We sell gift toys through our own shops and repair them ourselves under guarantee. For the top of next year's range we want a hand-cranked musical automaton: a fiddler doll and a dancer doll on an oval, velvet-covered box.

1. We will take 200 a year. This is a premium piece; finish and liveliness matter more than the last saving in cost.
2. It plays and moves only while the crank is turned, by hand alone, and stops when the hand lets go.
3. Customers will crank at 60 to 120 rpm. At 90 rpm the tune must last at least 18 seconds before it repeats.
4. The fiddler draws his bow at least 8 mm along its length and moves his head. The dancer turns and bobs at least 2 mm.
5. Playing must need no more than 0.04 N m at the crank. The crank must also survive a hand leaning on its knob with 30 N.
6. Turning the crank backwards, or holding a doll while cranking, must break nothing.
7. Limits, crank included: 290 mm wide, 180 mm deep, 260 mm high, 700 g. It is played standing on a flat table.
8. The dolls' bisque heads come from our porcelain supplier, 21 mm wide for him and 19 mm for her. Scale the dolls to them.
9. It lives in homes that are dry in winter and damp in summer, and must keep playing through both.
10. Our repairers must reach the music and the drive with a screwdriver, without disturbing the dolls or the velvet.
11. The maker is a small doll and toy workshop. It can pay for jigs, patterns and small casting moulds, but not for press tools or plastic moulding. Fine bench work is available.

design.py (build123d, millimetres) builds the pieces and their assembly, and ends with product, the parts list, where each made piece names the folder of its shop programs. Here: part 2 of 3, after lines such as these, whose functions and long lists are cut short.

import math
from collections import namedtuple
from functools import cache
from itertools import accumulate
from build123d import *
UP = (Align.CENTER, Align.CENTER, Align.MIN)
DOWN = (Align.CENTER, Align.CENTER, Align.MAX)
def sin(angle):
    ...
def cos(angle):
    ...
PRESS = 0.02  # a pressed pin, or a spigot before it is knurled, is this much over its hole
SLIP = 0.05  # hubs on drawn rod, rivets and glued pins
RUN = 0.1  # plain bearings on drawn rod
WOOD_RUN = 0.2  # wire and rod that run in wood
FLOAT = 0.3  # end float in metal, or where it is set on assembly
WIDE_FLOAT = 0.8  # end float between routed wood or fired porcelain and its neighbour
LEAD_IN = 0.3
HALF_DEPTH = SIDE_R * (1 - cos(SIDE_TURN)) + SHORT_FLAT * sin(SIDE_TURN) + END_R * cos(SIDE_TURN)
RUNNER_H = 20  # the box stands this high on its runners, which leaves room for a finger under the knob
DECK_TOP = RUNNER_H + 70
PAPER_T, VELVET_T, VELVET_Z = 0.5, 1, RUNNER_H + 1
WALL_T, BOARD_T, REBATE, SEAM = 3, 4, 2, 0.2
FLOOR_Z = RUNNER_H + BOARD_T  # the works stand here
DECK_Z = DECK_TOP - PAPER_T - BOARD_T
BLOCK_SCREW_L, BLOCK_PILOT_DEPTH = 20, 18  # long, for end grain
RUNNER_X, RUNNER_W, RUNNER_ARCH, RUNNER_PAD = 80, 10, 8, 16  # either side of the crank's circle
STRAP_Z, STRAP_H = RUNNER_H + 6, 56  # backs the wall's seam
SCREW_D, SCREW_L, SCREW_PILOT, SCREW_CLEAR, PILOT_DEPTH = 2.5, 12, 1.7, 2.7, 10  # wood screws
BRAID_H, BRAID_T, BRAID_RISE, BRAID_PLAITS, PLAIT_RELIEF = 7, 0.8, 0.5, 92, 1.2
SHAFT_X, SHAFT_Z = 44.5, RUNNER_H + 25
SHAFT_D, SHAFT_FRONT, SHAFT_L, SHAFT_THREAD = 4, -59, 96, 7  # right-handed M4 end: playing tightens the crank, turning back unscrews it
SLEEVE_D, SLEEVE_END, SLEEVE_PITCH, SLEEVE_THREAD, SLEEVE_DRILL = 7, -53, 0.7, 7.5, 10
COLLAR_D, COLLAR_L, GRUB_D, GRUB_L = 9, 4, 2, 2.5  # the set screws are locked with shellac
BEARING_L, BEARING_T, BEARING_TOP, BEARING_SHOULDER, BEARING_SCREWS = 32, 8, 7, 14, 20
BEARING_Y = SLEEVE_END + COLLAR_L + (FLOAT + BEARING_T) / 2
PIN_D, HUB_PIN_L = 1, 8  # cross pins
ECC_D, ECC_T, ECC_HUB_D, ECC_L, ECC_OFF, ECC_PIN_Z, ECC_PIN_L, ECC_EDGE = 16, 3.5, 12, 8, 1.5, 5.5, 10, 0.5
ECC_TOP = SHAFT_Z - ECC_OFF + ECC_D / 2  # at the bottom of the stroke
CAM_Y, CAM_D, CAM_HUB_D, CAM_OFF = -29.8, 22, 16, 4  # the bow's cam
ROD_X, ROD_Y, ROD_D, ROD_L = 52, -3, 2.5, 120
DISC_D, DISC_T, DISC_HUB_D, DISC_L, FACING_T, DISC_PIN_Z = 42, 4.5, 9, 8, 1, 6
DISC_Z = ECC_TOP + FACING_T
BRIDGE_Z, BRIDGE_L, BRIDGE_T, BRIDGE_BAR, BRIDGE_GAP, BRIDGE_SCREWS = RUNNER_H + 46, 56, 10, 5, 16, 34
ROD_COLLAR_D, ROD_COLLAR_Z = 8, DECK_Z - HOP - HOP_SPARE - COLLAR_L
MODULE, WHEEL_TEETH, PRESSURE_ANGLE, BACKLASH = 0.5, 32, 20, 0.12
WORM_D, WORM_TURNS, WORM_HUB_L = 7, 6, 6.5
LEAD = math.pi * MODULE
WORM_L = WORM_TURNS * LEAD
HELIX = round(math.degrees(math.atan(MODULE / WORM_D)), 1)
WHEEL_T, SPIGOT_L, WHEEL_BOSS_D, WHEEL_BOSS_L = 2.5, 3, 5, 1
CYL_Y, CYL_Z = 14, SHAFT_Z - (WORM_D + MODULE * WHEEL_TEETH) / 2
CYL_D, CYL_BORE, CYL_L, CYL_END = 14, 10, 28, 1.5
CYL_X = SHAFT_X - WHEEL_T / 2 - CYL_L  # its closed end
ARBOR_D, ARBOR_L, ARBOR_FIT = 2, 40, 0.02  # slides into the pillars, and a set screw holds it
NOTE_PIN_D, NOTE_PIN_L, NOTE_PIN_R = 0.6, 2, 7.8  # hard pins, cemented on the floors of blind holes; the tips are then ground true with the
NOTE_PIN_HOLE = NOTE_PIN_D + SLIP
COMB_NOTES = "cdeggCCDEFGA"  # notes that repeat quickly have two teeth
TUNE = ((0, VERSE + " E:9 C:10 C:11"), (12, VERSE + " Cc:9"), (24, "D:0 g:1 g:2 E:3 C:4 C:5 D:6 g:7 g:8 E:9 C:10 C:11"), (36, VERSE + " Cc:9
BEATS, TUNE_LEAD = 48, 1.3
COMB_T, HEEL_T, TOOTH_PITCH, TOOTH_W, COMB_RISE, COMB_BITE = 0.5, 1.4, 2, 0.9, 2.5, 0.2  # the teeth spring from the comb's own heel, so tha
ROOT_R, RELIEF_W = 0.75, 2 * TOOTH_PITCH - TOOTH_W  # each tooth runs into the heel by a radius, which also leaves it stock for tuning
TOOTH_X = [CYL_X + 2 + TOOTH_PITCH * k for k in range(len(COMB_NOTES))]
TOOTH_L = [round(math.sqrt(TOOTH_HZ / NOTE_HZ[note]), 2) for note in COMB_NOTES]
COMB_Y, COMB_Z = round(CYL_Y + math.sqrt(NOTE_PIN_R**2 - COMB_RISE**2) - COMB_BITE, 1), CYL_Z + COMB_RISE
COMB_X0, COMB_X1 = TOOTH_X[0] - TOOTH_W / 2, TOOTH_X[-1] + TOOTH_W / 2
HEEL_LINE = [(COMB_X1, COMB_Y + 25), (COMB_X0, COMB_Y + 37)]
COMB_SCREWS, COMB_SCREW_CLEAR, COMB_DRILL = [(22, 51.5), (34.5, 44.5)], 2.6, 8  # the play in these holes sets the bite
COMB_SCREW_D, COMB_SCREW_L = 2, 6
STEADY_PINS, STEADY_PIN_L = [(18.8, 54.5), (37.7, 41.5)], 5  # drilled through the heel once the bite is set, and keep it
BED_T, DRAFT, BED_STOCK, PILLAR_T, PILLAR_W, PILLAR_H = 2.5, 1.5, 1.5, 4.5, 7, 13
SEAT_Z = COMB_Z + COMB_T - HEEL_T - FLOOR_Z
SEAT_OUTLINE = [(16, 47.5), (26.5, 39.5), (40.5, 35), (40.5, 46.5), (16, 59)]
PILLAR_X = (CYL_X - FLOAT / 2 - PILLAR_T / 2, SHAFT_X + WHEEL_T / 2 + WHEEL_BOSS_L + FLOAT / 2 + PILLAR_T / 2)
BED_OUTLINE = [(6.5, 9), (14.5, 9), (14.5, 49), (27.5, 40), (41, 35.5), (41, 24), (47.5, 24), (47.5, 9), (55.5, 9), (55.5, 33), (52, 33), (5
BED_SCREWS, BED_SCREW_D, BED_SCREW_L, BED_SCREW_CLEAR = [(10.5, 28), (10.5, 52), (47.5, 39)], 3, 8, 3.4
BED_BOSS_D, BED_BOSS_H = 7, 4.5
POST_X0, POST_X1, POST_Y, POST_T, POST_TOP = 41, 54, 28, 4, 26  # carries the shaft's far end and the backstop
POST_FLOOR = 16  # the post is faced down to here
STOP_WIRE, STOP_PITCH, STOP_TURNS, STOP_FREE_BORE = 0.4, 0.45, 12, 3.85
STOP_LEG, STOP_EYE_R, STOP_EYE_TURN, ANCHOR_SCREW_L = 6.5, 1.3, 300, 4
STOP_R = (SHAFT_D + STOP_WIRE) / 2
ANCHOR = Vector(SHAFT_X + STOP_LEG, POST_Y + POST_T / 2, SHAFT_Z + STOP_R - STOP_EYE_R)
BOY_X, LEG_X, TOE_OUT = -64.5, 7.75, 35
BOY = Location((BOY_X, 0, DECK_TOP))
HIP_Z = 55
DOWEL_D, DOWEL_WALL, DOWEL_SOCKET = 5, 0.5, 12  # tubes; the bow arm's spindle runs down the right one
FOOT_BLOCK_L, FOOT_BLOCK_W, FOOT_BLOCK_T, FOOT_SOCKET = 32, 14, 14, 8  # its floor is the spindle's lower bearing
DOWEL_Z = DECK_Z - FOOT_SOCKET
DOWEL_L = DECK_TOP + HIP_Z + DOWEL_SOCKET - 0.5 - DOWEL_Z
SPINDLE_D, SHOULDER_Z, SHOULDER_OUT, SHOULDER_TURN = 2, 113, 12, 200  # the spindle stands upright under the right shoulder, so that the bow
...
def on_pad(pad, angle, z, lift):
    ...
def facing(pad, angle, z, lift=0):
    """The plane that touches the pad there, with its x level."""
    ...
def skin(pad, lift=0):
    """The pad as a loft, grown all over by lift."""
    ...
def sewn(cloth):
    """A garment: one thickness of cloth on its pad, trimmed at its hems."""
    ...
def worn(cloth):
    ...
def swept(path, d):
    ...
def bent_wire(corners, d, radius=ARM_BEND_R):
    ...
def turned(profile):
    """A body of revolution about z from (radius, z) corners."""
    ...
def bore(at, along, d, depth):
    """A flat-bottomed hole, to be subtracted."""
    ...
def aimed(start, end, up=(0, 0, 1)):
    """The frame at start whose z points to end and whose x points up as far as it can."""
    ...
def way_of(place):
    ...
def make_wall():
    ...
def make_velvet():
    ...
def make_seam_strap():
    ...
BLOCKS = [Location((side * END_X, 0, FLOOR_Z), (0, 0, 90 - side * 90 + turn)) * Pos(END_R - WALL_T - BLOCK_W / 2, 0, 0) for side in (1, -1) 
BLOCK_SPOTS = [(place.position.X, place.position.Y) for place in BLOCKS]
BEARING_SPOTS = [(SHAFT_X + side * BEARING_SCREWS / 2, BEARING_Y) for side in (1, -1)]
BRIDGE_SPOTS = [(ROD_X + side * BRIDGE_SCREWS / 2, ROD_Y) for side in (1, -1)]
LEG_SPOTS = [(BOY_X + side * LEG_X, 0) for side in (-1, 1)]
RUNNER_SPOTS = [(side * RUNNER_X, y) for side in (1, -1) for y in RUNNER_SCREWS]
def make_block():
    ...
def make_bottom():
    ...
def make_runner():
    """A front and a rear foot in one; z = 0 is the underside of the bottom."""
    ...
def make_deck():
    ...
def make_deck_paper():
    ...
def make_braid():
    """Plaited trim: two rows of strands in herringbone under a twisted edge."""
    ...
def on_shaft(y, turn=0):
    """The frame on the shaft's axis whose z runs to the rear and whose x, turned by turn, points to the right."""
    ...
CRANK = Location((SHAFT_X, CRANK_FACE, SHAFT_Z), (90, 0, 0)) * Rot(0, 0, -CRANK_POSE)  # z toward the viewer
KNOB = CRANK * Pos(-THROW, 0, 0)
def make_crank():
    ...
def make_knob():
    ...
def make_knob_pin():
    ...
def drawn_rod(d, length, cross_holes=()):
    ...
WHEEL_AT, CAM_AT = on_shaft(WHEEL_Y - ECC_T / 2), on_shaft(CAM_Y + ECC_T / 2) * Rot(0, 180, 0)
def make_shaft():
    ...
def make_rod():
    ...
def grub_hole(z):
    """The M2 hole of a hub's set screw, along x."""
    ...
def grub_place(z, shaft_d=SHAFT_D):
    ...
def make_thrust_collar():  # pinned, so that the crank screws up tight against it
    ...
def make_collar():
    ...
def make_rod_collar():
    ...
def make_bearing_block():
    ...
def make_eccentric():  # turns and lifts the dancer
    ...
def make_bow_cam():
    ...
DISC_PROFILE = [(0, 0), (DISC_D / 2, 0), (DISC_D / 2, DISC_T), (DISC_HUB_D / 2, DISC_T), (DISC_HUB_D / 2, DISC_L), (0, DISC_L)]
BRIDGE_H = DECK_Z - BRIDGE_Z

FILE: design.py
BRIDGE_HOLES = [((0, 0, BRIDGE_T / 2), (0, 1, 0), ROD_D + WOOD_RUN, BRIDGE_BAR + 1), *(((x - ROD_X, BRIDGE_H, BRIDGE_T / 2), (0, -1, 0), SCREW_PILOT, PILOT_DEPTH) for x, _ in BRIDGE_SPOTS)]


def make_disc():
    with BuildPart() as disc:
        add(turned(DISC_PROFILE))
        Hole((ROD_D + SLIP) / 2)
        with Locations(Location((0, 0, DISC_PIN_Z), (0, 90, 0))):
            Hole(PIN_D / 2)
    return disc.part


def make_facing():
    with BuildPart() as facing_leather:
        Cylinder(DISC_D / 2, FACING_T, align=UP)
    return facing_leather.part


def bridge_outline():
    with BuildSketch() as outline:
        Polygon((BRIDGE_SCREWS / 2, 0), (BRIDGE_L / 2, BRIDGE_H - PILOT_DEPTH), (BRIDGE_L / 2, BRIDGE_H), (-BRIDGE_L / 2, BRIDGE_H), (-BRIDGE_L / 2, BRIDGE_H - PILOT_DEPTH), (-BRIDGE_SCREWS / 2, 0), align=None)
        with Locations((0, BRIDGE_BAR)):
            RectangleRounded(BRIDGE_GAP, 2 * BRIDGE_H, 3, align=(Align.CENTER, Align.MIN), mode=Mode.SUBTRACT)
    return outline.sketch


def make_bridge():
    with BuildPart() as bridge:
        extrude(bridge_outline(), amount=BRIDGE_T)
        add([bore(*hole) for hole in BRIDGE_HOLES], mode=Mode.SUBTRACT)
    return bridge.part


# ================================================================ Bow arm's drive
HANGER_H = DECK_Z - SHAFT_Z  # from the push rod up to the deck
HANGER_LEG = (HANGER_W + HANGER_GAP) / 4  # from its middle to the middle of each leg
TENON_RELIEFS = [(side * (TENON_W / 2 + 0.7 * RELIEF_R), HANGER_H + 0.7 * RELIEF_R) for side in (1, -1)]
TAPPET_PROFILE = [(0, 0), (ROD_COLLAR_D / 2, 0), (ROD_COLLAR_D / 2, TAPPET_L - TAPPET_T), (TAPPET_D / 2, TAPPET_L - TAPPET_T), (TAPPET_D / 2, TAPPET_L - TAPPET_EDGE), (TAPPET_D / 2 - TAPPET_EDGE, TAPPET_L), (0, TAPPET_L)]
TILLER = Location((SPINDLE_X, 0, TILLER_Z), (0, 0, -90))  # x toward the push rod
TILLER_GRUB = Plane((0, 0, TILLER_HUB_L / 2), z_dir=(-1, 0, 0))


def on_push_rod(x):
    """The frame on the push rod's axis whose z runs toward the cam and whose x points down."""
    return Plane((x, CAM_Y, SHAFT_Z), x_dir=(0, 0, -1), z_dir=(1, 0, 0)).location


def make_push_rod():
    return drawn_rod(ROD_D, PUSH_L)


def make_tappet():
    with BuildPart() as tappet:
        add(turned(TAPPET_PROFILE))
        Cylinder((ROD_D + RUN) / 2, TAPPET_SOCKET, align=UP, mode=Mode.SUBTRACT)
    return tappet.part


def make_slider():
    with BuildPart() as slider:
        Cylinder(SLIDER_D / 2, SLIDER_L, align=UP)
        chamfer(slider.edges().filter_by(GeomType.CIRCLE), LEAD_IN)
        with BuildSketch(Plane.XY.offset(SLIDER_L / 2)):
            Circle(SLIDER_D / 2)
            Circle(SLIDER_NECK_D / 2, mode=Mode.SUBTRACT)
        extrude(amount=SLIDER_GROOVE / 2, both=True, mode=Mode.SUBTRACT)
        Hole((ROD_D + RUN) / 2)
    return slider.part


def hanger_outline():
    with BuildSketch() as outline:
        with Locations((0, -HANGER_CHIN)):
            Rectangle(HANGER_W, HANGER_CHIN + HANGER_H, align=(Align.CENTER, Align.MIN))
            Rectangle(TENON_W, HANGER_CHIN + HANGER_H + BOARD_T, align=(Align.CENTER, Align.MIN))
        with Locations((0, HANGER_SLOT)):
            RectangleRounded(HANGER_GAP, 4 * HANGER_SLOT, 2, align=(Align.CENTER, Align.MAX), mode=Mode.SUBTRACT)
        with Locations(*TENON_RELIEFS):
            Circle(RELIEF_R, mode=Mode.SUBTRACT)
    return outline.sketch


def make_hanger():
    with BuildPart() as hanger:
        extrude(hanger_outline(), amount=HANGER_T / 2, both=True)
        with BuildSketch(Plane.YZ):  # open below, so that the rod drops out for repair
            SlotCenterPoint((-HANGER_SLOT, 0), (0, 0), ROD_D + WOOD_RUN)
        extrude(amount=HANGER_W, both=True, mode=Mode.SUBTRACT)
        add([bore((side * HANGER_LEG, -HANGER_CHIN, -KEEPER_SCREW), (0, 1, 0), SCREW_PILOT, PILOT_DEPTH) for side in (1, -1)], mode=Mode.SUBTRACT)
    return hanger.part


def make_keeper():
    with BuildPart() as keeper:
        Box(KEEPER_L, HANGER_T, KEEPER_T, align=DOWN)
        with Locations(Location((0, KEEPER_SCREW, -KEEPER_T), (180, 0, 0))):
            CounterSinkHole(SCREW_CLEAR / 2, SCREW_D, counter_sink_angle=90)
    return keeper.part


def tiller_outline():
    with BuildSketch() as outline:
        SlotCenterPoint((TILLER_R / 2, 0), (TILLER_R, 0), TILLER_EYE_D)
        Circle(TILLER_HUB_D / 2)
        fillet(outline.vertices().filter_by_position(Axis.X, 1, TILLER_HUB_D / 2 - 0.5), 3)
    return outline.sketch


def make_tiller():
    with BuildPart() as tiller:
        extrude(tiller_outline(), amount=TILLER_T)
        Cylinder(TILLER_HUB_D / 2, TILLER_HUB_L, align=UP)
        Hole((SPINDLE_D + SLIP) / 2)
        with Locations((TILLER_R, 0)):
            Hole(TILLER_PIN_HOLE / 2)
        add(bore(TILLER_GRUB.origin, TILLER_GRUB.z_dir, TILLER_GRUB_D, TILLER_HUB_D), mode=Mode.SUBTRACT)
    return tiller.part


def make_spring():
    with BuildPart() as spring:
        Cylinder(SPRING_D / 2, SPRING_L, align=UP)
        Hole(SPRING_D / 2 - SPRING_WIRE)
    return spring.part


ROCKER_GRUB = Plane((0, 0, ROCKER_T / 2), z_dir=(0, 1, 0))  # toward the window's mouth in his back


def rocker_outline():
    with BuildSketch() as outline:
        Circle(ROCKER_D / 2)
        Rectangle(ROCKER_NOSE, ROCKER_D, align=(Align.MIN, Align.CENTER))
    return outline.sketch


def make_shoulder_crank():
    with BuildPart() as crank:
        extrude(rocker_outline(), amount=ROCKER_T)
        with Locations((0, 0, ROCKER_T)):
            CounterSinkHole((SPINDLE_D + SLIP) / 2, (SPINDLE_D + SLIP) / 2 + LEAD_IN, counter_sink_angle=90)
        with Locations((FORK_X, 0)):
            Hole(FORK_D / 2)
            Box(ROCKER_NOSE, FORK_SLOT, ROCKER_T, align=(Align.MIN, Align.CENTER, Align.MIN), mode=Mode.SUBTRACT)
        add(bore(ROCKER_GRUB.origin, ROCKER_GRUB.z_dir, GRUB_D, ROCKER_D), mode=Mode.SUBTRACT)
    return crank.part


def make_neck_cork():
    with BuildPart() as cork:
        Cylinder(CORK_D / 2, CORK_L, align=UP)
        Hole((PEG_D - CORK_GRIP) / 2)
    return cork.part


def make_neck_peg():
    return drawn_rod(PEG_D, PEG_L, [PEG_PIN_Z - PEG_Z])


def make_leg_dowel():
    with BuildPart() as dowel:
        Cylinder(DOWEL_D / 2, DOWEL_L, align=UP)
        Hole(DOWEL_D / 2 - DOWEL_WALL)
    return dowel.part


def make_foot_block():
    with BuildPart() as block:
        Box(FOOT_BLOCK_L, FOOT_BLOCK_W, FOOT_BLOCK_T, align=UP)
        with Locations((0, 0, FOOT_BLOCK_T)), GridLocations(2 * LEG_X, 0, 2, 1):
            Hole((DOWEL_D + SLIP) / 2, FOOT_SOCKET)
        with Locations((-LEG_X, 0, FOOT_BLOCK_T - FOOT_SOCKET)):
            CounterSinkHole((SPINDLE_D + WOOD_RUN) / 2, (DOWEL_D + SLIP) / 2, counter_sink_angle=140)  # leads the spindle in
    return block.part


# ================================================================ Music movement
CYLINDER = Location((CYL_X, CYL_Y, CYL_Z)) * Plane.YZ.location  # z along the arbor, x toward the comb
WORM = on_shaft(CYL_Y - WORM_L / 2)
WORM_TIP_D, WORM_ROOT_D = WORM_D + 2 * MODULE, WORM_D - 2.5 * MODULE
WORM_NECK_D = WORM_ROOT_D - 0.1  # the tool's run-out
GROOVE_FOOT = round(LEAD / 2 - 2.5 * MODULE * math.tan(math.radians(PRESSURE_ANGLE)) + BACKLASH / 2, 2)
WORM_GRUB_Z = COLLAR_L / 2 - WORM_HUB_L
NOTE_PIN_FLOOR = NOTE_PIN_R - NOTE_PIN_L
WHEEL_TWIST = math.degrees(WHEEL_T * math.tan(math.radians(HELIX)) / (MODULE * WHEEL_TEETH / 2))


def note_pins():
    """Each pin's place along the cylinder and its angle; the doubled teeth take turns."""
    pins, played = [], {}
    for start, phrase in TUNE:
        for chord, beat in (word.split(":") for word in phrase.split()):
            for note in chord:
                played[note] = played.get(note, -1) + 1
                tooth = COMB_NOTES.index(note) + played[note] % COMB_NOTES.count(note)
                pins.append((TOOTH_X[tooth] - CYL_X, round(math.degrees(math.asin(COMB_RISE / NOTE_PIN_R))) - 360 * (TUNE_LEAD + start + float(beat)) / BEATS))
    return pins


def make_cylinder():
    with BuildPart() as cylinder:
        Cylinder(CYL_D / 2, CYL_L, align=UP)
        with Locations((0, 0, CYL_L)):
            CounterBoreHole((ARBOR_D + SLIP) / 2, CYL_BORE / 2, CYL_L - CYL_END)
        add([bore((NOTE_PIN_FLOOR * cos(angle), NOTE_PIN_FLOOR * sin(angle), z), (cos(angle), sin(angle), 0), NOTE_PIN_HOLE, NOTE_PIN_L) for z, angle in note_pins()], mode=Mode.SUBTRACT)
    return cylinder.part


def make_arbor():
    return drawn_rod(ARBOR_D, ARBOR_L)


def gear_outline():
    """Involute teeth; the first stands on x."""
    pitch_r = MODULE * WHEEL_TEETH / 2
    base_r, root_r, tip_r = pitch_r * cos(PRESSURE_ANGLE), pitch_r - 1.25 * MODULE, pitch_r + MODULE

    def half_angle(r):
        involute = lambda radius: math.degrees(math.tan(a := math.acos(min(base_r / radius, 1))) - a)
        return math.degrees((LEAD / 2 - BACKLASH) / 2 / pitch_r) + involute(pitch_r) - involute(r)

    def flank(k, side):
        return [(r * cos(a := 360 * k / WHEEL_TEETH + side * half_angle(r)), r * sin(a)) for r in (root_r, pitch_r, tip_r)]

    with BuildSketch() as outline:
        with BuildLine():
            for k in range(WHEEL_TEETH):
                ThreePointArc(*flank(k, -1))
                Line(flank(k, -1)[2], flank(k, 1)[2])
                ThreePointArc(*flank(k, 1))
                Line(flank(k, 1)[0], flank(k + 1, -1)[0])
        make_face()
    return outline.sketch


def make_worm_wheel():
    with BuildPart() as wheel:
        add(Solid.extrude_linear_with_rotation(gear_outline().face(), (0, 0, 0), (0, 0, WHEEL_T), WHEEL_TWIST))
        Cylinder(WHEEL_BOSS_D / 2, WHEEL_T + WHEEL_BOSS_L, align=UP)
        Cylinder((CYL_BORE + PRESS) / 2, SPIGOT_L, align=DOWN)  # knurled
        chamfer(wheel.edges().group_by(Axis.Z)[0], LEAD_IN)
        Hole((ARBOR_D + SLIP) / 2)
    return wheel.part


def make_worm():
    """Right-handed, single start; the groove crosses x at z = 0."""
    spread = (WORM_TIP_D - WORM_ROOT_D + 0.4) / 2 * math.tan(math.radians(PRESSURE_ANGLE))
    with BuildPart(mode=Mode.PRIVATE) as groove:
        with BuildSketch(Plane.XZ):
            Polygon((WORM_ROOT_D / 2, -GROOVE_FOOT / 2), (WORM_TIP_D / 2 + 0.2, -GROOVE_FOOT / 2 - spread), (WORM_TIP_D / 2 + 0.2, GROOVE_FOOT / 2 + spread), (WORM_ROOT_D / 2, GROOVE_FOOT / 2), align=None)
        sweep(path=Helix(LEAD, LEAD, WORM_D / 2, mode=Mode.PRIVATE), is_frenet=True)
    with BuildPart() as worm:
        Cylinder(WORM_TIP_D / 2, WORM_L, align=UP, rotation=(0, 0, 90))
        for k in range(-1, WORM_TURNS + 1):
            add(Pos(0, 0, k * LEAD) * groove.part, mode=Mode.SUBTRACT)
        Cylinder(WORM_NECK_D / 2, WORM_HUB_L, align=DOWN)
        with Locations((0, 0, -WORM_HUB_L)):
            Cylinder(COLLAR_D / 2, COLLAR_L, align=UP)
        Hole((SHAFT_D + SLIP) / 2)
        add(grub_hole(WORM_GRUB_Z), mode=Mode.SUBTRACT)
    return worm.part


def comb_outline():
    with BuildSketch() as outline:
        Polygon((COMB_X0, COMB_Y), (COMB_X1, COMB_Y), *HEEL_LINE, align=None)
    return outline.sketch


def comb_slits():
    """Each tooth is freed on both flanks, up to its own root."""
    with BuildSketch() as slits:
        for k, (x, length) in enumerate(zip(TOOTH_X, TOOTH_L)):
            with Locations(*((x + side * (TOOTH_PITCH + TOOTH_W) / 4, COMB_Y - 2) for side in (1, -1) if 0 <= k + side < len(TOOTH_X))):
                Rectangle((TOOTH_PITCH - TOOTH_W) / 2, length + 2, align=(Align.CENTER, Align.MIN))
    return slits.sketch


def comb_relief():
    """What is milled from the underside: each tooth up to its own root."""
    with BuildSketch() as relief:
        for x, length in zip(TOOTH_X, TOOTH_L):
            with Locations((x, COMB_Y)):
                Rectangle(RELIEF_W, 2 * length)
    return relief.sketch


def tooth_relief(length):
    """The room under one tooth, from the middle of its tip, with the radius of the root."""
    with BuildPart() as relief:
        Box(RELIEF_W, 2 * length, 2 * HEEL_T, align=DOWN)
        fillet(relief.edges(), ROOT_R)
    return relief.part


def make_comb():
    with BuildPart() as comb:
        with BuildSketch():
            add(comb_outline())
            add(comb_slits(), mode=Mode.SUBTRACT)
        extrude(amount=HEEL_T)
        for x, length in zip(TOOTH_X, TOOTH_L):
            with Locations((x, COMB_Y, HEEL_T - COMB_T)):
                add(tooth_relief(length), mode=Mode.SUBTRACT)
        with Locations(*COMB_SCREWS):
            Hole(COMB_SCREW_CLEAR / 2)
        with Locations(*STEADY_PINS):
            Hole(PIN_D / 2)
    return comb.part


BED_BEARINGS = [*(((x - way * PILLAR_T, CYL_Y, CYL_Z - FLOOR_Z), (way, 0, 0), ARBOR_D + ARBOR_FIT, 2 * PILLAR_T) for x, way in zip(PILLAR_X, (1, -1))),
                ((SHAFT_X, POST_Y + POST_T / 2, SHAFT_Z - FLOOR_Z), (0, -1, 0), SHAFT_D + RUN, POST_T + 3)]
STEADY_HOLES = [((x, y, SEAT_Z), (0, 0, -1), PIN_D, STEADY_PIN_L) for x, y in STEADY_PINS]
ANCHOR_HOLE = (ANCHOR - Vector(0, 0, FLOOR_Z), (0, -1, 0), COMB_SCREW_D, POST_T + 2)
ARBOR_GRUB_AT, ARBOR_GRUB_DEPTH = (PILLAR_X[0], CYL_Y, PILLAR_H), PILLAR_H + FLOOR_Z - CYL_Z


def rectangle(x0, y0, x1, y1):
    with BuildSketch() as outline:
        Polygon((x0, y0), (x1, y0), (x1, y1), (x0, y1), align=None)
    return outline.sketch


def bed_casting():
    """The bedplate as cast, with stock on the faces that are milled; z = 0 is its finished underside."""
    with BuildSketch() as seat:
        Polygon(*SEAT_OUTLINE, align=None)
    with BuildSketch() as screw_bosses:
        with Locations(*BED_SCREWS):
            Circle(BED_BOSS_D / 2)
    bosses = [(seat.sketch, SEAT_Z + BED_STOCK), (screw_bosses.sketch, BED_BOSS_H), (rectangle(POST_X0, POST_Y - POST_T / 2, POST_X1, POST_Y + POST_T / 2 + BED_STOCK), POST_TOP)]
    for x, inward in zip(PILLAR_X, (1, -1)):
        x0, x1 = sorted((x - inward * PILLAR_T / 2, x + inward * (PILLAR_T / 2 + BED_STOCK)))
        bosses.append((rectangle(x0, CYL_Y - PILLAR_W / 2, x1, CYL_Y + PILLAR_W / 2), PILLAR_H))
    with BuildPart() as casting:
        with BuildSketch(Plane.XY.offset(-BED_STOCK)):
            Polygon(*BED_OUTLINE, align=None)
        extrude(amount=BED_STOCK + BED_T, taper=DRAFT)
        for outline, top in bosses:
            extrude(Pos(0, 0, top) * outline, amount=top + BED_STOCK, dir=(0, 0, -1), taper=-DRAFT)
    return casting.part


def bed_cuts():
    """What is milled from above: name, outline, top and floor."""
    left, right, post = PILLAR_X[0] + PILLAR_T / 2, PILLAR_X[1] - PILLAR_T / 2, POST_Y + POST_T / 2
    return [("rear face of the post", rectangle(POST_X0 - 4, post, POST_X1 + 4, post + 6.5), POST_TOP, POST_FLOOR),
            ("comb seat", rectangle(COMB_X0 - 5, post + 2.5, COMB_X1 + 5, 64), SEAT_Z + BED_STOCK, SEAT_Z),
            ("inner face of the left pillar", rectangle(left, 5, left + 6.5, 22), PILLAR_H, 0), ("inner face of the right pillar", rectangle(right - 6.5, 5, right, 22), PILLAR_H, 0)]


def make_bedplate():
    with BuildPart() as bed:
        add(bed_casting())
        split(bisect_by=Plane.XY)
        for _, outline, _, floor in bed_cuts():
            extrude(Pos(0, 0, floor) * outline, amount=POST_TOP, dir=(0, 0, 1), mode=Mode.SUBTRACT)
        add([bore(*hole) for hole in (*BED_BEARINGS, *STEADY_HOLES, ANCHOR_HOLE)], mode=Mode.SUBTRACT)
        add(bore(ARBOR_GRUB_AT, (0, 0, -1), GRUB_D, ARBOR_GRUB_DEPTH), mode=Mode.SUBTRACT)
        with Locations(*BED_SCREWS):
            Hole(BED_SCREW_D / 2)
        with Locations(*((x, y, SEAT_Z) for x, y in COMB_SCREWS)):
            Hole(COMB_SCREW_D / 2, COMB_SCREW_L)
            Hole(0.8, COMB_DRILL)
    return bed.part


STOP_EYE = Vector(STOP_LEG, STOP_EYE_R - STOP_R, STOP_WIRE / 2)
STOP_TIP = STOP_EYE + Vector(0, -STOP_EYE_R).rotate(Axis.Z, STOP_EYE_TURN)


def make_backstop():
    with BuildLine() as tail:
        leg = Line((0, -STOP_R, STOP_WIRE / 2), STOP_EYE + Vector(0, -STOP_EYE_R))
        TangentArc(leg @ 1, STOP_TIP, tangent=leg % 1)
    with BuildPart() as backstop:
        Cylinder(SHAFT_D / 2 + STOP_WIRE + 0.01, STOP_TURNS * STOP_PITCH + STOP_WIRE, align=UP)
        Hole(SHAFT_D / 2)
        add(swept(tail.wire(), STOP_WIRE - 0.02))
    return backstop.part


# ================================================================ Standard parts
def wood_screw(d, length):
    return turned(((0, -length), (0.1, -length), (d / 2, 1.2 * d - length), (d / 2, -d / 2), (d, 0), (0, 0)))


def pan_screw(d, length):  # ISO 7045, M2 and M3
    head = 0.8 * d + 0.4
    return turned(((0, -length), (d / 2 - 0.25, -length), (d / 2, 0.25 - length), (d / 2, 0), (head, 0), (head, 0.35 * d), (0.6 * d, 0.8 * d), (0, 0.8 * d)))


def set_screw(d, length):  # ISO 4026
    return turned(((0, -length), (d / 2 - 0.25, -length), (d / 2, 0.25 - length), (d / 2, 0), (0, 0)))


def dowel_pin(d, length):  # ISO 2338
    return turned(((0, 0), (0.4 * d, 0), (d / 2, d / 10), (d / 2, length - d / 10), (0.4 * d, length), (0, length)))


def spring_pin(length, d=PIN_D):  # ISO 8752, as it sits in its hole
    with BuildPart() as pin:
        add(dowel_pin(d, length))
        Hole(0.3 * d)
        Box(d, 0.1, length, align=(Align.MIN, Align.CENTER, Align.MIN), mode=Mode.SUBTRACT)
    return pin.part


# ================================================================ Heads and hands
def eye_place(pad, side):
    return facing(pad, side * EYE_ANGLE, EYE_Z).location


def eye_outline(width, height):
    with BuildSketch() as almond:
        with BuildLine():
            for side in (1, -1):
                ThreePointArc((-width / 2, 0), (0, side * height / 2), (width / 2, 0))
        make_face()
    return almond.sketch


def glass_eye(size):  # only what shows between the lids; the ball behind is set in plaster
    with BuildPart() as eye:
        with BuildSketch(Plane.XY.offset(-EYE_DEPTH)):
            add(eye_outline(*size))
        extrude(amount=2 * EYE_DEPTH)
        with Locations((0, 0, 0.3 - EYE_CROWN)):
            Sphere(EYE_CROWN, rotation=(90, 0, 0), mode=Mode.INTERSECT)
    return eye.part


def bisque_head(pad, eye, peg_d):
    with BuildPart() as head:
        add(skin(pad))
        with BuildSketch(*(Plane(eye_place(pad, side)).offset(-EYE_DEPTH) for side in (1, -1))):
            add(eye_outline(*(size + 2 * SLIP for size in eye)))
        extrude(amount=2 * EYE_DEPTH, mode=Mode.SUBTRACT)
        Cylinder((peg_d + 2 * SLIP) / 2, HEAD_BORE_DEPTH, align=UP, mode=Mode.SUBTRACT)
    return head.part


def make_boy_head():
    return bisque_head(BOY_HEAD, BOY_EYE, CORK_D)


def make_girl_head():
    return bisque_head(GIRL_HEAD, GIRL_EYE, 2 * GIRL_BODY[-2][0])


def make_boy_eye():
    return glass_eye(BOY_EYE)


def make_girl_eye():
    return glass_eye(GIRL_EYE)


def hand_place(elbow, fingers, size=1):
    return aimed(fingers - (fingers - elbow).normalized() * HAND_L * size, fingers)


def wrist_socket(wire_d):
    return (0, 0, 0), (0, 0, 1), wire_d + SLIP, ARM_SOCKET


def carved_hand(pad, *holes):
    with BuildPart() as hand:
        add(skin(pad))
        add([bore(*hole) for hole in holes], mode=Mode.SUBTRACT)
    return hand.part


def seen_from(place, at, along, d, depth):
    """A hole, in the coordinates of the piece that stands at place."""
    frame = Plane(place)
    start = frame.to_local_coords(at)
    return start, frame.to_local_coords(at + along) - start, d, depth


def in_hand(place):
    """Where an arm's wire ends."""
    return (place * Pos(0, 0, ARM_SOCKET - 0.5)).position


RIGHT_HAND, LEFT_HAND = hand_place(RIGHT_ELBOW, RIGHT_FINGERS), hand_place(LEFT_ELBOW, LEFT_FINGERS)
VIOLIN = aimed(VIOLIN_TAIL, VIOLIN_SCROLL, VIOLIN_UP) * Plane((0, 0, 0), x_dir=(0, 0, 1), z_dir=(1, 0, 0)).location  # x along the neck, z out of the belly
BOW = aimed(BOW_HEEL, BOW_TIP) * Plane((0, 0, 0), x_dir=(0, 0, 1), z_dir=(0, -1, 0)).location  # x along the stick
VIOLIN_PIN = VIOLIN * Pos(VIOLIN_PIN_X, 0, VIOLIN_T - 1 - VIOLIN_PIN_L)
BOW_GRIP = seen_from(RIGHT_HAND, BOW_HEEL + (BOW_TIP - BOW_HEEL).normalized() * 7, (BOW_HEEL - BOW_TIP).normalized(), BOW_D + SLIP, 8)
VIOLIN_GRIP = seen_from(LEFT_HAND, (VIOLIN_PIN * Pos(0, 0, VIOLIN_PIN_L)).position, -way_of(VIOLIN), PIN_D + SLIP, VIOLIN_PIN_L + 0.3)


def make_bow_hand():
    return carved_hand(HAND, wrist_socket(SPINDLE_D), BOW_GRIP)


def make_violin_hand():
    return carved_hand(HAND, wrist_socket(ARM_WIRE_D), VIOLIN_GRIP)


def make_girl_hand():
    return carved_hand(GIRL_HAND, wrist_socket(ARM_WIRE_D))


# ================================================================ The boy
SHOULDER = Location((-LEG_X, 0, SHOULDER_Z), (0, 0, SHOULDER_TURN))  # x along the arm
BOW_ARM = [Vector(-LEG_X, 0, TILLER_Z - DECK_TOP), SHOULDER.position, (SHOULDER * Pos(SHOULDER_OUT, 0, 0)).position, RIGHT_ELBOW, in_hand(RIGHT_HAND)]
NECK_PEG = Location((NECK_X, NECK_Y, PEG_Z), ROCKER.orientation)  # x away from the spindle
VIOLIN_ARM = [Vector(NECK_X + 4, LEFT_SHOULDER.Y, LEFT_SHOULDER.Z), LEFT_SHOULDER, LEFT_ELBOW, in_hand(LEFT_HAND)]
HEAD = Location((NECK_X, NECK_Y, NECK_Z), (0, 0, HEAD_YAW))
HAT = Pos(NECK_X, NECK_Y, NECK_Z)
TORSO_HOLES = [  # at, along, diameter, depth
    *(((side * LEG_X, 0, HIP_Z), (0, 0, 1), DOWEL_D + SLIP, DOWEL_SOCKET) for side in (1, -1)),
    ((-LEG_X, 0, HIP_Z), (0, 0, 1), DOWEL_D - 2 * DOWEL_WALL, ROCKER_Z + 2 - HIP_Z),
    ((-LEG_X, 0, SHOULDER_SLOT_Z), (0, 0, -1), SPINDLE_D + WOOD_RUN, SHOULDER_SLOT_Z - PEG_PIN_Z),
    ((NECK_X, NECK_Y, NECK_Z), (0, 0, -1), PEG_D + WOOD_RUN, NECK_Z - PEG_Z),
    ((NECK_PEG * Pos(12, 0, PEG_PIN_Z - PEG_PIN_DROP - PEG_Z)).position, -Plane(NECK_PEG).x_dir, PEG_PIN_HOLE, 17),
    (VIOLIN_ARM[0] + Vector(8, 0, 0), (-1, 0, 0), ARM_WIRE_D + SLIP, 8.5),
]


def window_outline():
    """The room for the shoulder crank, seen from the front. The crank bears the arm's weight on its floor."""
    with BuildSketch() as outline:
        with Locations((WINDOW_X[0], ROCKER_Z - RUN)):
            RectangleRounded(WINDOW_X[1] - WINDOW_X[0], ROCKER_T + WIDE_FLOAT, 1.5, align=(Align.MIN, Align.MIN))
    return outline.sketch


def make_boy_torso():
    with BuildPart() as torso:
        add(skin(TORSO))
        with BuildSketch(Plane.XZ):
            add(window_outline())
        extrude(amount=20, both=True, mode=Mode.SUBTRACT)
        with BuildSketch(Plane(SHOULDER).offset(SHOULDER_SLOT_Z - SHOULDER_Z)):
            SlotCenterPoint((SHOULDER_OUT / 2, 0), (SHOULDER_OUT, 0), SHOULDER_SLOT_W)
        extrude(amount=NECK_Z - SHOULDER_SLOT_Z, mode=Mode.SUBTRACT)
        for hole in TORSO_HOLES:
            add(bore(*hole), mode=Mode.SUBTRACT)
    return torso.part

def boot_shape():
    with BuildPart() as boot:
        add(skin(BOOT))
        split(bisect_by=Plane.XY)
    return boot.part


def make_boot():
    with BuildPart() as boot:
        add(boot_shape())
        Hole((DOWEL_D + SLIP) / 2)
    return boot.part


def make_bow_arm():  # spindle and arm in one
    with BuildPart() as arm:
        add(bent_wire(BOW_ARM, SPINDLE_D))
        chamfer([face.edge() for face in arm.faces().filter_by(GeomType.PLANE)], LEAD_IN)
    return arm.part


def make_violin_arm():
    return bent_wire(VIOLIN_ARM, ARM_WIRE_D)


def tapered(ends):
    """A strip along x between two (x, half width)."""
    (x0, half0), (x1, half1) = ends
    with BuildSketch() as strip:
        Polygon((x0, -half0), (x1, -half1), (x1, half1), (x0, half0), align=None)
    return strip.sketch


def violin_outline():
    lower, waist, upper = VIOLIN_BOUTS
    with BuildSketch() as outline:
        with BuildLine():
            Spline(*lower, tangents=((0, 1), (1, -0.5)))
            ThreePointArc(*waist)
            Spline(*upper, tangents=((1, 0.3), (0, -1)))
            mirror(about=Plane.XZ)
        make_face()
        with Locations((VIOLIN_L, 0)):
            Rectangle(VIOLIN_L / 2, VIOLIN_NECK_W, align=(Align.MAX, Align.CENTER))
            RectangleRounded(PEGBOX_L, PEGBOX_W, 1, align=(Align.MAX, Align.CENTER))
        with Locations(*((x, 0) for x in TUNERS)):
            SlotOverall(TUNER_SPAN, TUNER_W, rotation=90)
    return outline.sketch


def violin_fittings():
    """Outline and height of the bridge and of the tailpiece."""
    with BuildSketch() as bridge:
        with Locations((STRING_BRIDGE_X, 0)):
            Rectangle(STRING_BRIDGE_T, STRING_BRIDGE_W)
    return (bridge.sketch, STRING_BRIDGE_H), (tapered(TAILPIECE), TAILPIECE_H)


def make_violin():
    (x0, y0), (x1, y1) = SOUND_HOLE
    with BuildPart() as violin:
        extrude(violin_outline(), amount=VIOLIN_T, dir=(0, 0, 1))
        for outline, height in violin_fittings():
            extrude(outline, amount=VIOLIN_T + height)
        with BuildSketch(Plane.XY.offset(VIOLIN_T)):
            for side in (1, -1):
                SlotCenterPoint(((x0 + x1) / 2, side * (y0 + y1) / 2), (x1, side * y1), SOUND_HOLE_W)
        extrude(amount=-SOUND_HOLE_DEPTH, mode=Mode.SUBTRACT)
        with Locations((VIOLIN_PIN_X, 0), (VIOLIN_STITCH_X, 0)):
            Hole((PIN_D + SLIP) / 2)
    return violin.part


def make_fingerboard():
    with BuildPart() as board:
        extrude(tapered(FINGERBOARD), amount=FINGERBOARD_T)
    return board.part


BOW_L = round((BOW_TIP - BOW_HEEL).length)


def make_bow():
    with BuildLine() as path:
        stick = Line((0, 0), (BOW_L, 0))
        tip = JernArc(stick @ 1, (1, 0), BOW_R, BOW_TURN)
        Line(tip @ 1, tip @ 1 + (tip % 1) * BOW_HAIR)
    return swept(path.wire(), BOW_D)


def make_button():
    with BuildPart() as button:
        Sphere(BUTTON_D / 2, arc_size1=0, align=UP)
    return button.part


def make_shirt():
    return sewn(SHIRT)


def make_breeches():
    return sewn(BREECHES)


def make_knee():
    return sewn(KNEE)


def make_sash():
    return sewn(SASH)


def make_vest():
    return sewn(VEST)


def make_boy_collar():
    return sewn(BOY_COLLAR)


def make_bow_sleeve():
    return sewn(RIGHT_SLEEVE)


def make_bow_cuff():
    return sewn(RIGHT_CUFF)


def make_violin_sleeve():
    return sewn(LEFT_SLEEVE)


def make_violin_cuff():
    return sewn(LEFT_CUFF)


def make_boy_wig():
    return sewn(BOY_WIG)


def make_cap_band():
    return sewn(CAP_BAND)


def make_cap():
    return sewn(CAP)


# ================================================================ The girl
GIRL_HAND_AT = hand_place(GIRL_ELBOW, GIRL_FINGERS, GIRL_HAND.size)


def other_side(point):
    return Vector(-point.X, point.Y, point.Z)


GIRL_HANDS = [GIRL_HAND_AT, hand_place(other_side(GIRL_ELBOW), other_side(GIRL_FINGERS), GIRL_HAND.size)]
GIRL_LEFT_ARM = [Vector(1, GIRL_Y, GIRL_SHOULDER.Z), GIRL_SHOULDER, GIRL_ELBOW, in_hand(GIRL_HAND_AT)]
GIRL_RIGHT_ARM = [other_side(corner) for corner in GIRL_LEFT_ARM]
GIRL_LEGS = [Pos(side * GIRL_LEG_X, GIRL_LEG_Y, 0) for side in (1, -1)]
GIRL_HEAD_AT = Location((0, GIRL_Y, GIRL_NECK_Z), (0, 0, GIRL_HEAD_YAW))
GIRL_HIP_Z = GIRL_BODY[0][1]
GIRL_HOLES = [  # at, along, diameter, depth, about the torso's own axis
    ((0, -GIRL_Y, GIRL_HIP_Z), (0, 0, 1), ROD_D + SLIP, DISC_Z + ROD_L - DECK_TOP - GIRL_HIP_Z),
    *(((side * GIRL_LEG_X, GIRL_LEG_Y - GIRL_Y, GIRL_HIP_Z), (0, 0, 1), ARM_WIRE_D + SLIP, HIP_SOCKET) for side in (1, -1)),
    *(((side * 9, 0, GIRL_SHOULDER.Z), (-side, 0, 0), ARM_WIRE_D + SLIP, 9.5) for side in (1, -1)),
]
FAN = Location(FAN_AT, (0, 0, -GIRL_YAW)) * Rot(90, 0, 0) * Rot(0, 0, FAN_HANG - 90)  # x down the middle leaf


def make_girl_torso():
    with BuildPart() as torso:
        add(turned(GIRL_BODY))
        for hole in GIRL_HOLES:
            add(bore(*hole), mode=Mode.SUBTRACT)
    return torso.part


def leg_shape(grow=0):
    with BuildPart() as leg:
        with BuildSketch(Plane.XZ):
            with BuildLine():
                calf = Spline(*((r + grow, z) for r, z in GIRL_LEG))
                Polyline(calf @ 1, (0, GIRL_LEG[-1][1]), (0, 0), calf @ 0)
            make_face()
        revolve(axis=Axis.Z)
    return leg.part


def make_girl_leg():
    with BuildPart() as leg:
        add(leg_shape())
        with Locations((0, 0, GIRL_LEG[-1][1])):
            Hole((ARM_WIRE_D + SLIP) / 2, HIP_SOCKET)
    return leg.part


def make_hip_wire():
    with BuildPart() as wire:
        Cylinder(ARM_WIRE_D / 2, HIP_WIRE_L, align=UP)
    return wire.part


def make_girl_left_arm():
    return bent_wire(GIRL_LEFT_ARM, ARM_WIRE_D)


def make_girl_right_arm():
    return bent_wire(GIRL_RIGHT_ARM, ARM_WIRE_D)


def make_lacing():
    with BuildPart() as lacing:
        with Locations(*(Location((0, 0, z), (0, side * LACING_TILT, 0)) for z in LACING_Z for side in (1, -1))):
            Box(20, 20, LACING_W)
        add(leg_shape(LACING_T), mode=Mode.INTERSECT)
        add(leg_shape(), mode=Mode.SUBTRACT)
    return lacing.part


def lace(profile, scallops, rows):
    """A ring of lace on a (radius, z) line, pierced and with a scalloped free edge."""
    (r0, z0), (r1, z1) = profile[-2:]
    with BuildPart() as ring:
        add(turned([*profile, *((r + LACE_T, z) for r, z in profile[::-1])]))
        for row in range(rows):
            share = 1 - row / rows
            with BuildSketch(*(Plane.XZ.rotated((0, 0, 360 * (k + row / 2) / scallops)).offset(r0 - 1) for k in range(scallops))):
                with Locations((0, z0 + (z1 - z0) * share)):
                    RegularPolygon(0.7 if row else 1.1, 4)
            extrude(amount=r1 - r0 + 3, mode=Mode.SUBTRACT)
    return ring.part


def make_frill():
    return lace(FRILL, 14, 5)


def make_ruff():
    return lace(RUFF, 22, 2)


def make_fringe():
    with BuildPart() as fringe:
        add(turned(((HEM_R - LACE_T, -FRINGE_DROP), (HEM_R, -FRINGE_DROP), (HEM_R, 0), (HEM_R - 0.4, 1.5), (HEM_R - 0.4 - LACE_T, 1.5), (HEM_R - LACE_T, 0))))
        with Locations((0, 0, -0.6)), PolarLocations(HEM_R, FRINGE_PICOTS):
            Box(3, 1.6, FRINGE_DROP, align=DOWN, mode=Mode.SUBTRACT)
    return fringe.part


def make_necklace():
    with BuildPart() as necklace:
        Torus(BEAD_RING_R, 0.2)
        with PolarLocations(BEAD_RING_R, BEADS):
            Sphere(BEAD_D / 2)
    return necklace.part


def cord_on(cloth, spots):
    """A cord sewn on the cloth through (angle, z), with two tangent arcs from stitch to stitch."""
    points = [on_pad(cloth.pad, angle, z, cloth.thick + CORD_D / 2) for angle, z in spots]
    ways = [(after - before).normalized() for before, after in zip([points[0], *points], [*points[1:], points[-1]])]
    with BuildLine() as path:
        for start, leaving, end, arriving in zip(points, ways, points[1:], ways[1:]):
            chord, bend = end - start, 2 * (1 - leaving.dot(arriving))
            along = chord.dot(leaving + arriving)
            reach = (math.sqrt(along**2 + bend * chord.dot(chord)) - along) / bend
            first = TangentArc(start, (start + end + (leaving - arriving) * reach) / 2, tangent=leaving)
            TangentArc(first @ 1, end, tangent=first % 1)
    return swept(path.wire(), CORD_D)


def make_cap_piping():
    return cord_on(CAP, [(angle, CAP_PIPING_Z) for angle in range(-176, 177, 8)])


def make_waist_piping():
    return cord_on(BREECHES, [(angle, WAIST_PIPING_Z) for angle in range(-176, 177, 8)])


def make_left_seam_piping():
    return cord_on(BREECHES, SIDE_SEAM)


def make_right_seam_piping():
    return cord_on(BREECHES, [(-angle, z) for angle, z in SIDE_SEAM])


def make_skirt_cord():
    return cord_on(SKIRT, [(angle, CORD_Z) for angle in range(-177, 178, 6)])


def make_skirt_loops():
    return cord_on(SKIRT, [(turn / LOOPS - 180 + 2.4 * sin(2 * turn), LOOP_Z + LOOP_SWING * cos(turn)) for turn in range(36, 360 * LOOPS, 36)])


def make_left_bodice_cord():
    return cord_on(BODICE, BODICE_CORD)


def make_right_bodice_cord():
    return cord_on(BODICE, [(-angle, z) for angle, z in BODICE_CORD])


SKIRT_BUTTONS = [facing(SKIRT_PAD, 180 * k / LOOPS - 180, LOOP_Z + (3 if k % 2 else -3.5), CLOTH_T).location for k in range(2 * LOOPS) if k % 4 in (0, 3)]


def make_fan():
    leaf = FAN_SPREAD / FAN_LEAVES
    with BuildPart() as fan:
        with BuildSketch():
            Polygon((0, 0), *((FAN_R * cos(leaf * (k - FAN_LEAVES / 2)), FAN_R * sin(leaf * (k - FAN_LEAVES / 2))) for k in range(FAN_LEAVES + 1)), align=None)
            add(tapered(((0, FAN_HEAD_D / 2 - 0.6), (FAN_R / 2, FAN_R / 2 * math.tan(math.radians(FAN_SPREAD / 2)) - 0.1))))
            Circle(FAN_HEAD_D / 2)
            with PolarLocations(FAN_R - 0.6, FAN_LEAVES, (leaf - FAN_SPREAD) / 2, FAN_SPREAD):
                Circle(FAN_R * sin(leaf / 2) - 0.1)
            Circle(FAN_HOLE_D / 2, mode=Mode.SUBTRACT)
            for near, far in FAN_SLOTS:
                with PolarLocations((near + far) / 2, FAN_LEAVES, (leaf - FAN_SPREAD) / 2, FAN_SPREAD):
                    SlotOverall(far - near, FAN_SLOT_W, mode=Mode.SUBTRACT)
        extrude(amount=FAN_T)
    return fan.part


def make_fan_ribbon():
    """Looped round her hand and fixed with a dab of glue; its tail is drawn through the fan's head and knotted."""
    hand = Plane(GIRL_HAND_AT)
    knot = hand.to_local_coords((FAN * Pos(0, 0, -KNOT_D / 2 - 0.4)).position)
    level = hand.offset(knot.Z)
    with BuildPart() as ribbon:
        add(GIRL_HAND_AT * skin(GIRL_HAND, RIBBON_T))
        with Locations(level):
            Box(20, 20, RIBBON_W, mode=Mode.INTERSECT)
        with BuildSketch(level):
            SlotCenterPoint((knot.X / 2, knot.Y / 2), (knot.X, knot.Y), 2 * RIBBON_T)
        extrude(amount=RIBBON_W / 2 - 0.1, both=True)
        add(GIRL_HAND_AT * skin(GIRL_HAND), mode=Mode.SUBTRACT)
        with Locations(FAN * Pos(0, 0, FAN_T / 2)):
            Cylinder((FAN_HOLE_D - SLIP) / 2, FAN_T + KNOT_D)
            with Locations((0, 0, (FAN_T + KNOT_D) / 2), (0, 0, -(FAN_T + KNOT_D) / 2)):
                Sphere(KNOT_D / 2)
    return ribbon.part


def make_blouse():
    return sewn(BLOUSE)


def make_bodice():
    return sewn(BODICE)


def make_belt():
    return sewn(BELT)


def make_skirt():
    return sewn(SKIRT)


def make_hem():
    return sewn(HEM)


def make_sash_tail():
    return sewn(SASH_TAIL)


def make_girl_left_sleeve():
    return sewn(GIRL_LEFT_SLEEVE)


def make_girl_right_sleeve():
    return sewn(GIRL_RIGHT_SLEEVE)


def make_girl_cuff():
    return sewn(GIRL_CUFF)


def make_drawers():
    return sewn(DRAWERS)


def make_shoe():
    return sewn(SHOE)


def make_girl_wig():
    return sewn(GIRL_WIG)


# ================================================================ Assembly
if __name__ == "__main__":
    screw, block_screw, grub, button = wood_screw(SCREW_D, SCREW_L), wood_screw(SCREW_D, BLOCK_SCREW_L), set_screw(GRUB_D, GRUB_L), make_button()
    block, dowel, boot, knee, rod_collar, spring = make_block(), make_leg_dowel(), make_boot(), make_knee(), make_rod_collar(), make_spring()
    note_pin, cross_pin, hub_pin, steady_pin = dowel_pin(NOTE_PIN_D, NOTE_PIN_L), spring_pin(ECC_PIN_L), spring_pin(HUB_PIN_L), spring_pin(STEADY_PIN_L)
    bed_screw, comb_screw = pan_screw(BED_SCREW_D, BED_SCREW_L), pan_screw(COMB_SCREW_D, COMB_SCREW_L)
    runner, keeper = make_runner(), make_keeper()
    boy_eye, girl_eye, girl_hand, girl_cuff = make_boy_eye(), make_girl_eye(), make_girl_hand(), make_girl_cuff()
    girl_leg, hip_wire, shoe, lacing, drawers, frill = make_girl_leg(), make_hip_wire(), make_shoe(), make_lacing(), make_drawers(), make_frill()
    collar_at = on_shaft(BEARING_Y + (BEARING_T + FLOAT) / 2, -90)
    rod_collar_at = Location((ROD_X, ROD_Y, ROD_COLLAR_Z), (0, 0, -90))
    slider_x, tappet_x = SPINDLE_X - SLIDER_L / 2, TAPPET_X - TAPPET_L
    keepers_at = [Location((HANGER_X + side * HANGER_LEG, CAM_Y, SHAFT_Z - HANGER_CHIN)) for side in (1, -1)]
    spring_xs = (tappet_x - SPRING_L, slider_x + SLIDER_L)
    push_collars = [on_push_rod(x) for x in (HANGER_X - COLLAR_L / 2, spring_xs[1] + SPRING_L, slider_x - COLLAR_L)]  # the rod's stop, the spring's seat, the slider's stop
    peg_at = BOY * NECK_PEG
    cuff_x = GIRL_WRIST[0] + GIRL_WRIST[1]
    upright, across = Rot(90, 0, 0), Rot(0, 90, 0)
    assembly = Compound(children=[
        Location((0, 0, RUNNER_H)) * make_bottom(),  # Bottom-1
        Location((0, 0, RUNNER_H)) * make_wall(),  # Wall-1
        Location((0, HALF_DEPTH - WALL_T, STRAP_Z + STRAP_H / 2), (90, 0, 0)) * make_seam_strap(),  # Seam strap-1
        *[place * block for place in BLOCKS],  # Block
        Location((0, 0, DECK_Z)) * make_deck(),  # Deck-1
        Location((0, 0, VELVET_Z)) * make_velvet(),  # Velvet-1
        Location((0, 0, DECK_TOP - PAPER_T)) * make_deck_paper(),  # Deck paper-1
        Location((0, 0, DECK_TOP + BRAID_RISE - BRAID_H)) * make_braid(),  # Braid-1
        *[Location((x, y, RUNNER_H), (180, 0, 0)) * block_screw for x, y in BLOCK_SPOTS],  # Block screw
        *[Location((x, y, RUNNER_H), (180, 0, 0)) * screw for x, y in BEARING_SPOTS],  # Wood screw
        *[Location((x, y, DECK_Z + BOARD_T)) * screw for x, y in BRIDGE_SPOTS],  # Wood screw
        *[Location((x, y, FLOOR_Z)) * screw for x, y in RUNNER_SPOTS],  # Wood screw
        *[place * Location((0, KEEPER_SCREW, -KEEPER_T), (180, 0, 0)) * screw for place in keepers_at],  # Wood screw
        *[Location((side * RUNNER_X, 0, RUNNER_H)) * runner for side in (1, -1)],  # Runner
        on_shaft(SHAFT_FRONT) * make_shaft(),  # Shaft-1
        CRANK * make_crank(),  # Crank-1
        KNOB * Pos(0, 0, WIDE_FLOAT / 2) * make_knob(),  # Knob-1
        KNOB * make_knob_pin(),  # Knob pin-1
        Location((SHAFT_X, BEARING_Y + BEARING_T / 2, FLOOR_Z)) * upright * make_bearing_block(),  # Bearing block-1
        on_shaft(SLEEVE_END) * make_thrust_collar(),  # Thrust collar-1
        on_shaft(SLEEVE_END) * Pos(-HUB_PIN_L / 2, 0, COLLAR_L / 2) * across * hub_pin,  # Hub pin-1
        collar_at * make_collar(),  # Collar-1
        WHEEL_AT * Pos(0, ECC_OFF, 0) * make_eccentric(),  # Eccentric-1
        CAM_AT * Pos(0, CAM_OFF, 0) * make_bow_cam(),  # Bow cam-1
        *[place * Pos(-ECC_PIN_L / 2, 0, ECC_PIN_Z) * across * cross_pin for place in (WHEEL_AT, CAM_AT)],  # Cross pin
        WORM * Rot(0, 0, -90) * make_worm(),  # Worm-1
        collar_at * grub_place(COLLAR_L / 2) * grub,  # Set screw-1
        WORM * Rot(0, 0, -90) * grub_place(WORM_GRUB_Z) * grub,  # Set screw-2
        on_shaft(ANCHOR.Y) * make_backstop(),  # Backstop-1
        Location(ANCHOR + Vector(0, STOP_WIRE, 0), (-90, 0, 0)) * pan_screw(COMB_SCREW_D, ANCHOR_SCREW_L),  # Anchor screw-1
        Location((0, 0, FLOOR_Z)) * make_bedplate(),  # Bedplate-1
        *[Location((x, y, RUNNER_H), (180, 0, 0)) * bed_screw for x, y in BED_SCREWS],  # Bed screw
        CYLINDER * make_cylinder(),  # Cylinder-1
        CYLINDER * Pos(0, 0, CYL_L) * Rot(0, 0, -180 / WHEEL_TEETH - WHEEL_TWIST / 2) * make_worm_wheel(),  # Worm wheel-1
        CYLINDER * Pos(0, 0, (sum(PILLAR_X) - ARBOR_L) / 2 - CYL_X) * make_arbor(),  # Arbor-1
        Location((PILLAR_X[0], CYL_Y, CYL_Z + ARBOR_D / 2 + GRUB_L)) * grub,  # Set screw-3
        *[CYLINDER * Rot(0, 0, angle) * Pos(NOTE_PIN_FLOOR, 0, z) * across * note_pin for z, angle in note_pins()],  # Note pin
        Location((0, 0, FLOOR_Z + SEAT_Z)) * make_comb(),  # Comb-1
        *[Location((x, y, COMB_Z + COMB_T)) * comb_screw for x, y in COMB_SCREWS],  # Comb screw
        *[Location((x, y, COMB_Z + COMB_T + 0.5 - STEADY_PIN_L)) * steady_pin for x, y in STEADY_PINS],  # Steady pin
        Location((ROD_X, ROD_Y, DISC_Z)) * make_rod(),  # Rod-1
        Location((ROD_X, ROD_Y, DISC_Z)) * make_disc(),  # Disc-1
        Location((ROD_X, ROD_Y, ECC_TOP)) * make_facing(),  # Facing-1
        Location((ROD_X - HUB_PIN_L / 2, ROD_Y, DISC_Z + DISC_PIN_Z)) * across * hub_pin,  # Hub pin-2
        Location((ROD_X, ROD_Y + BRIDGE_T / 2, BRIDGE_Z)) * upright * make_bridge(),  # Bridge-1
        *[place * rod_collar for place in (rod_collar_at, *push_collars)],  # Rod collar
        *[place * grub_place(COLLAR_L / 2, ROD_D) * grub for place in (rod_collar_at, *push_collars)],  # Set screw
        Location((HANGER_X, CAM_Y, SHAFT_Z)) * upright * make_hanger(),  # Hanger-1
        *[place * keeper for place in keepers_at],  # Keeper
        on_push_rod(tappet_x + TAPPET_SOCKET - PUSH_L) * make_push_rod(),  # Push rod-1
        on_push_rod(tappet_x) * make_tappet(),  # Tappet-1
        on_push_rod(slider_x) * make_slider(),  # Slider-1
        *[on_push_rod(x) * spring for x in spring_xs],  # Spring
        TILLER * make_tiller(),  # Tiller-1
        TILLER * Pos(TILLER_R, 0, TILLER_T - TILLER_PIN_L) * dowel_pin(TILLER_PIN_D, TILLER_PIN_L),  # Tiller pin-1
        TILLER * TILLER_GRUB.offset(SPINDLE_D / 2 + TILLER_GRUB_L).location * set_screw(TILLER_GRUB_D, TILLER_GRUB_L),  # Tiller screw-1
        Location((BOY_X, 0, DECK_Z - FOOT_BLOCK_T)) * make_foot_block(),  # Foot block-1
        *[Location((x, y, DOWEL_Z)) * dowel for x, y in LEG_SPOTS],  # Leg dowel
        *[BOY * Location((side * LEG_X, 0, 0), (0, 0, side * TOE_OUT)) * boot for side in (-1, 1)],  # Boot
        BOY * make_boy_torso(),  # Boy torso-1
        BOY * ROCKER * make_shoulder_crank(),  # Shoulder crank-1
        BOY * ROCKER * ROCKER_GRUB.offset(SPINDLE_D / 2 + GRUB_D).location * set_screw(GRUB_D, GRUB_D),  # Short set screw-1
        BOY * make_bow_arm(),  # Bow arm-1
        BOY * RIGHT_HAND * make_bow_hand(),  # Bow hand-1
        BOY * BOW * make_bow(),  # Bow-1
        BOY * make_violin_arm(),  # Violin arm-1
        BOY * LEFT_HAND * make_violin_hand(),  # Violin hand-1
        BOY * VIOLIN * make_violin(),  # Violin-1
        BOY * VIOLIN * Pos(0, 0, VIOLIN_T) * make_fingerboard(),  # Fingerboard-1
        BOY * VIOLIN_PIN * dowel_pin(PIN_D, VIOLIN_PIN_L),  # Short pin-1
        peg_at * make_neck_peg(),  # Neck peg-1
        peg_at * Pos(PEG_D / 2 - HUB_PIN_L, 0, PEG_PIN_Z - PEG_Z) * across * hub_pin,  # Neck pin-1

        BOY * HEAD * make_neck_cork(),  # Neck cork-1
        BOY * HEAD * make_boy_head(),  # Boy head-1
        *[BOY * HEAD * eye_place(BOY_HEAD, side) * boy_eye for side in (1, -1)],  # Boy eye
        BOY * HEAD * worn(BOY_WIG) * make_boy_wig(),  # Boy wig-1
        BOY * HEAD * worn(CAP_BAND) * make_cap_band(),  # Cap band-1
        BOY * HAT * Location(*CAP_AT) * make_cap(),  # Cap-1
        BOY * HAT * Location(*CAP_AT) * make_cap_piping(),  # Cap piping-1
        BOY * make_shirt(),  # Shirt-1
        *[BOY * Pos(side * LEG_X, 0, z) * knee for side, z in zip((-1, 1), KNEE_Z)],  # Knee
        BOY * worn(BREECHES) * make_breeches(),  # Breeches-1
        BOY * make_waist_piping(),  # Waist piping-1
        BOY * make_left_seam_piping(),  # Left seam piping-1
        BOY * make_right_seam_piping(),  # Right seam piping-1
        BOY * make_sash(),  # Sash-1
        BOY * worn(VEST) * make_vest(),  # Vest-1
        BOY * worn(BOY_COLLAR) * make_boy_collar(),  # Boy collar-1
        BOY * facing(BOY_COLLAR.pad, *COLLAR_BUTTON, 2 * CLOTH_T).location * button,  # Button-1
        BOY * make_bow_sleeve(),  # Bow sleeve-1
        BOY * make_bow_cuff(),  # Bow cuff-1
        BOY * make_violin_sleeve(),  # Violin sleeve-1
        BOY * make_violin_cuff(),  # Violin cuff-1
        GIRL * Pos(0, GIRL_Y, 0) * make_girl_torso(),  # Girl torso-1
        *[GIRL * place * Pos(0, 0, GIRL_HIP_Z + HIP_SOCKET - HIP_WIRE_L) * hip_wire for place in GIRL_LEGS],  # Hip wire
        *[GIRL * place * Pos(0, 0, GIRL_TOE_Z) * girl_leg for place in GIRL_LEGS],  # Girl leg
        *[GIRL * place * Pos(0, 0, GIRL_TOE_Z) * shoe for place in GIRL_LEGS],  # Shoe
        *[GIRL * place * Pos(0, 0, GIRL_TOE_Z) * lacing for place in GIRL_LEGS],  # Lacing
        *[GIRL * place * drawers for place in GIRL_LEGS],  # Drawers
        *[GIRL * place * frill for place in GIRL_LEGS],  # Frill
        GIRL * make_girl_left_arm(),  # Girl left arm-1
        GIRL * make_girl_right_arm(),  # Girl right arm-1
        *[GIRL * place * girl_hand for place in GIRL_HANDS],  # Girl hand
        GIRL * GIRL_HEAD_AT * make_girl_head(),  # Girl head-1
        *[GIRL * GIRL_HEAD_AT * eye_place(GIRL_HEAD, side) * girl_eye for side in (1, -1)],  # Girl eye
        GIRL * GIRL_HEAD_AT * worn(GIRL_WIG) * make_girl_wig(),  # Girl wig-1
        GIRL * worn(BLOUSE) * make_blouse(),  # Blouse-1
        GIRL * make_skirt(),  # Skirt-1
        GIRL * make_hem(),  # Hem-1
        GIRL * Pos(0, GIRL_Y, HEM_Z) * make_fringe(),  # Fringe-1
        GIRL * make_skirt_cord(),  # Skirt cord-1
        GIRL * make_skirt_loops(),  # Skirt loops-1
        *[GIRL * place * button for place in SKIRT_BUTTONS],  # Button
        GIRL * make_belt(),  # Belt-1
        GIRL * Location((0, GIRL_Y, 0), (0, 0, SASH_TAIL_TURN)) * make_sash_tail(),  # Sash tail-1
        GIRL * worn(BODICE) * make_bodice(),  # Bodice-1
        GIRL * make_left_bodice_cord(),  # Left bodice cord-1
        GIRL * make_right_bodice_cord(),  # Right bodice cord-1
        GIRL * Location((0, GIRL_Y, BEAD_Z), (6, 0, 0)) * make_necklace(),  # Necklace-1
        GIRL * Location(*RUFF_AT) * make_ruff(),  # Ruff-1
        GIRL * make_girl_left_sleeve(),  # Girl left sleeve-1
        GIRL * make_girl_right_sleeve(),  # Girl right sleeve-1
        *[GIRL * Pos(x, 0, 0) * girl_cuff for x in (0, -cuff_x)],  # Girl cuff
        GIRL * make_fan_ribbon(),  # Fan ribbon-1
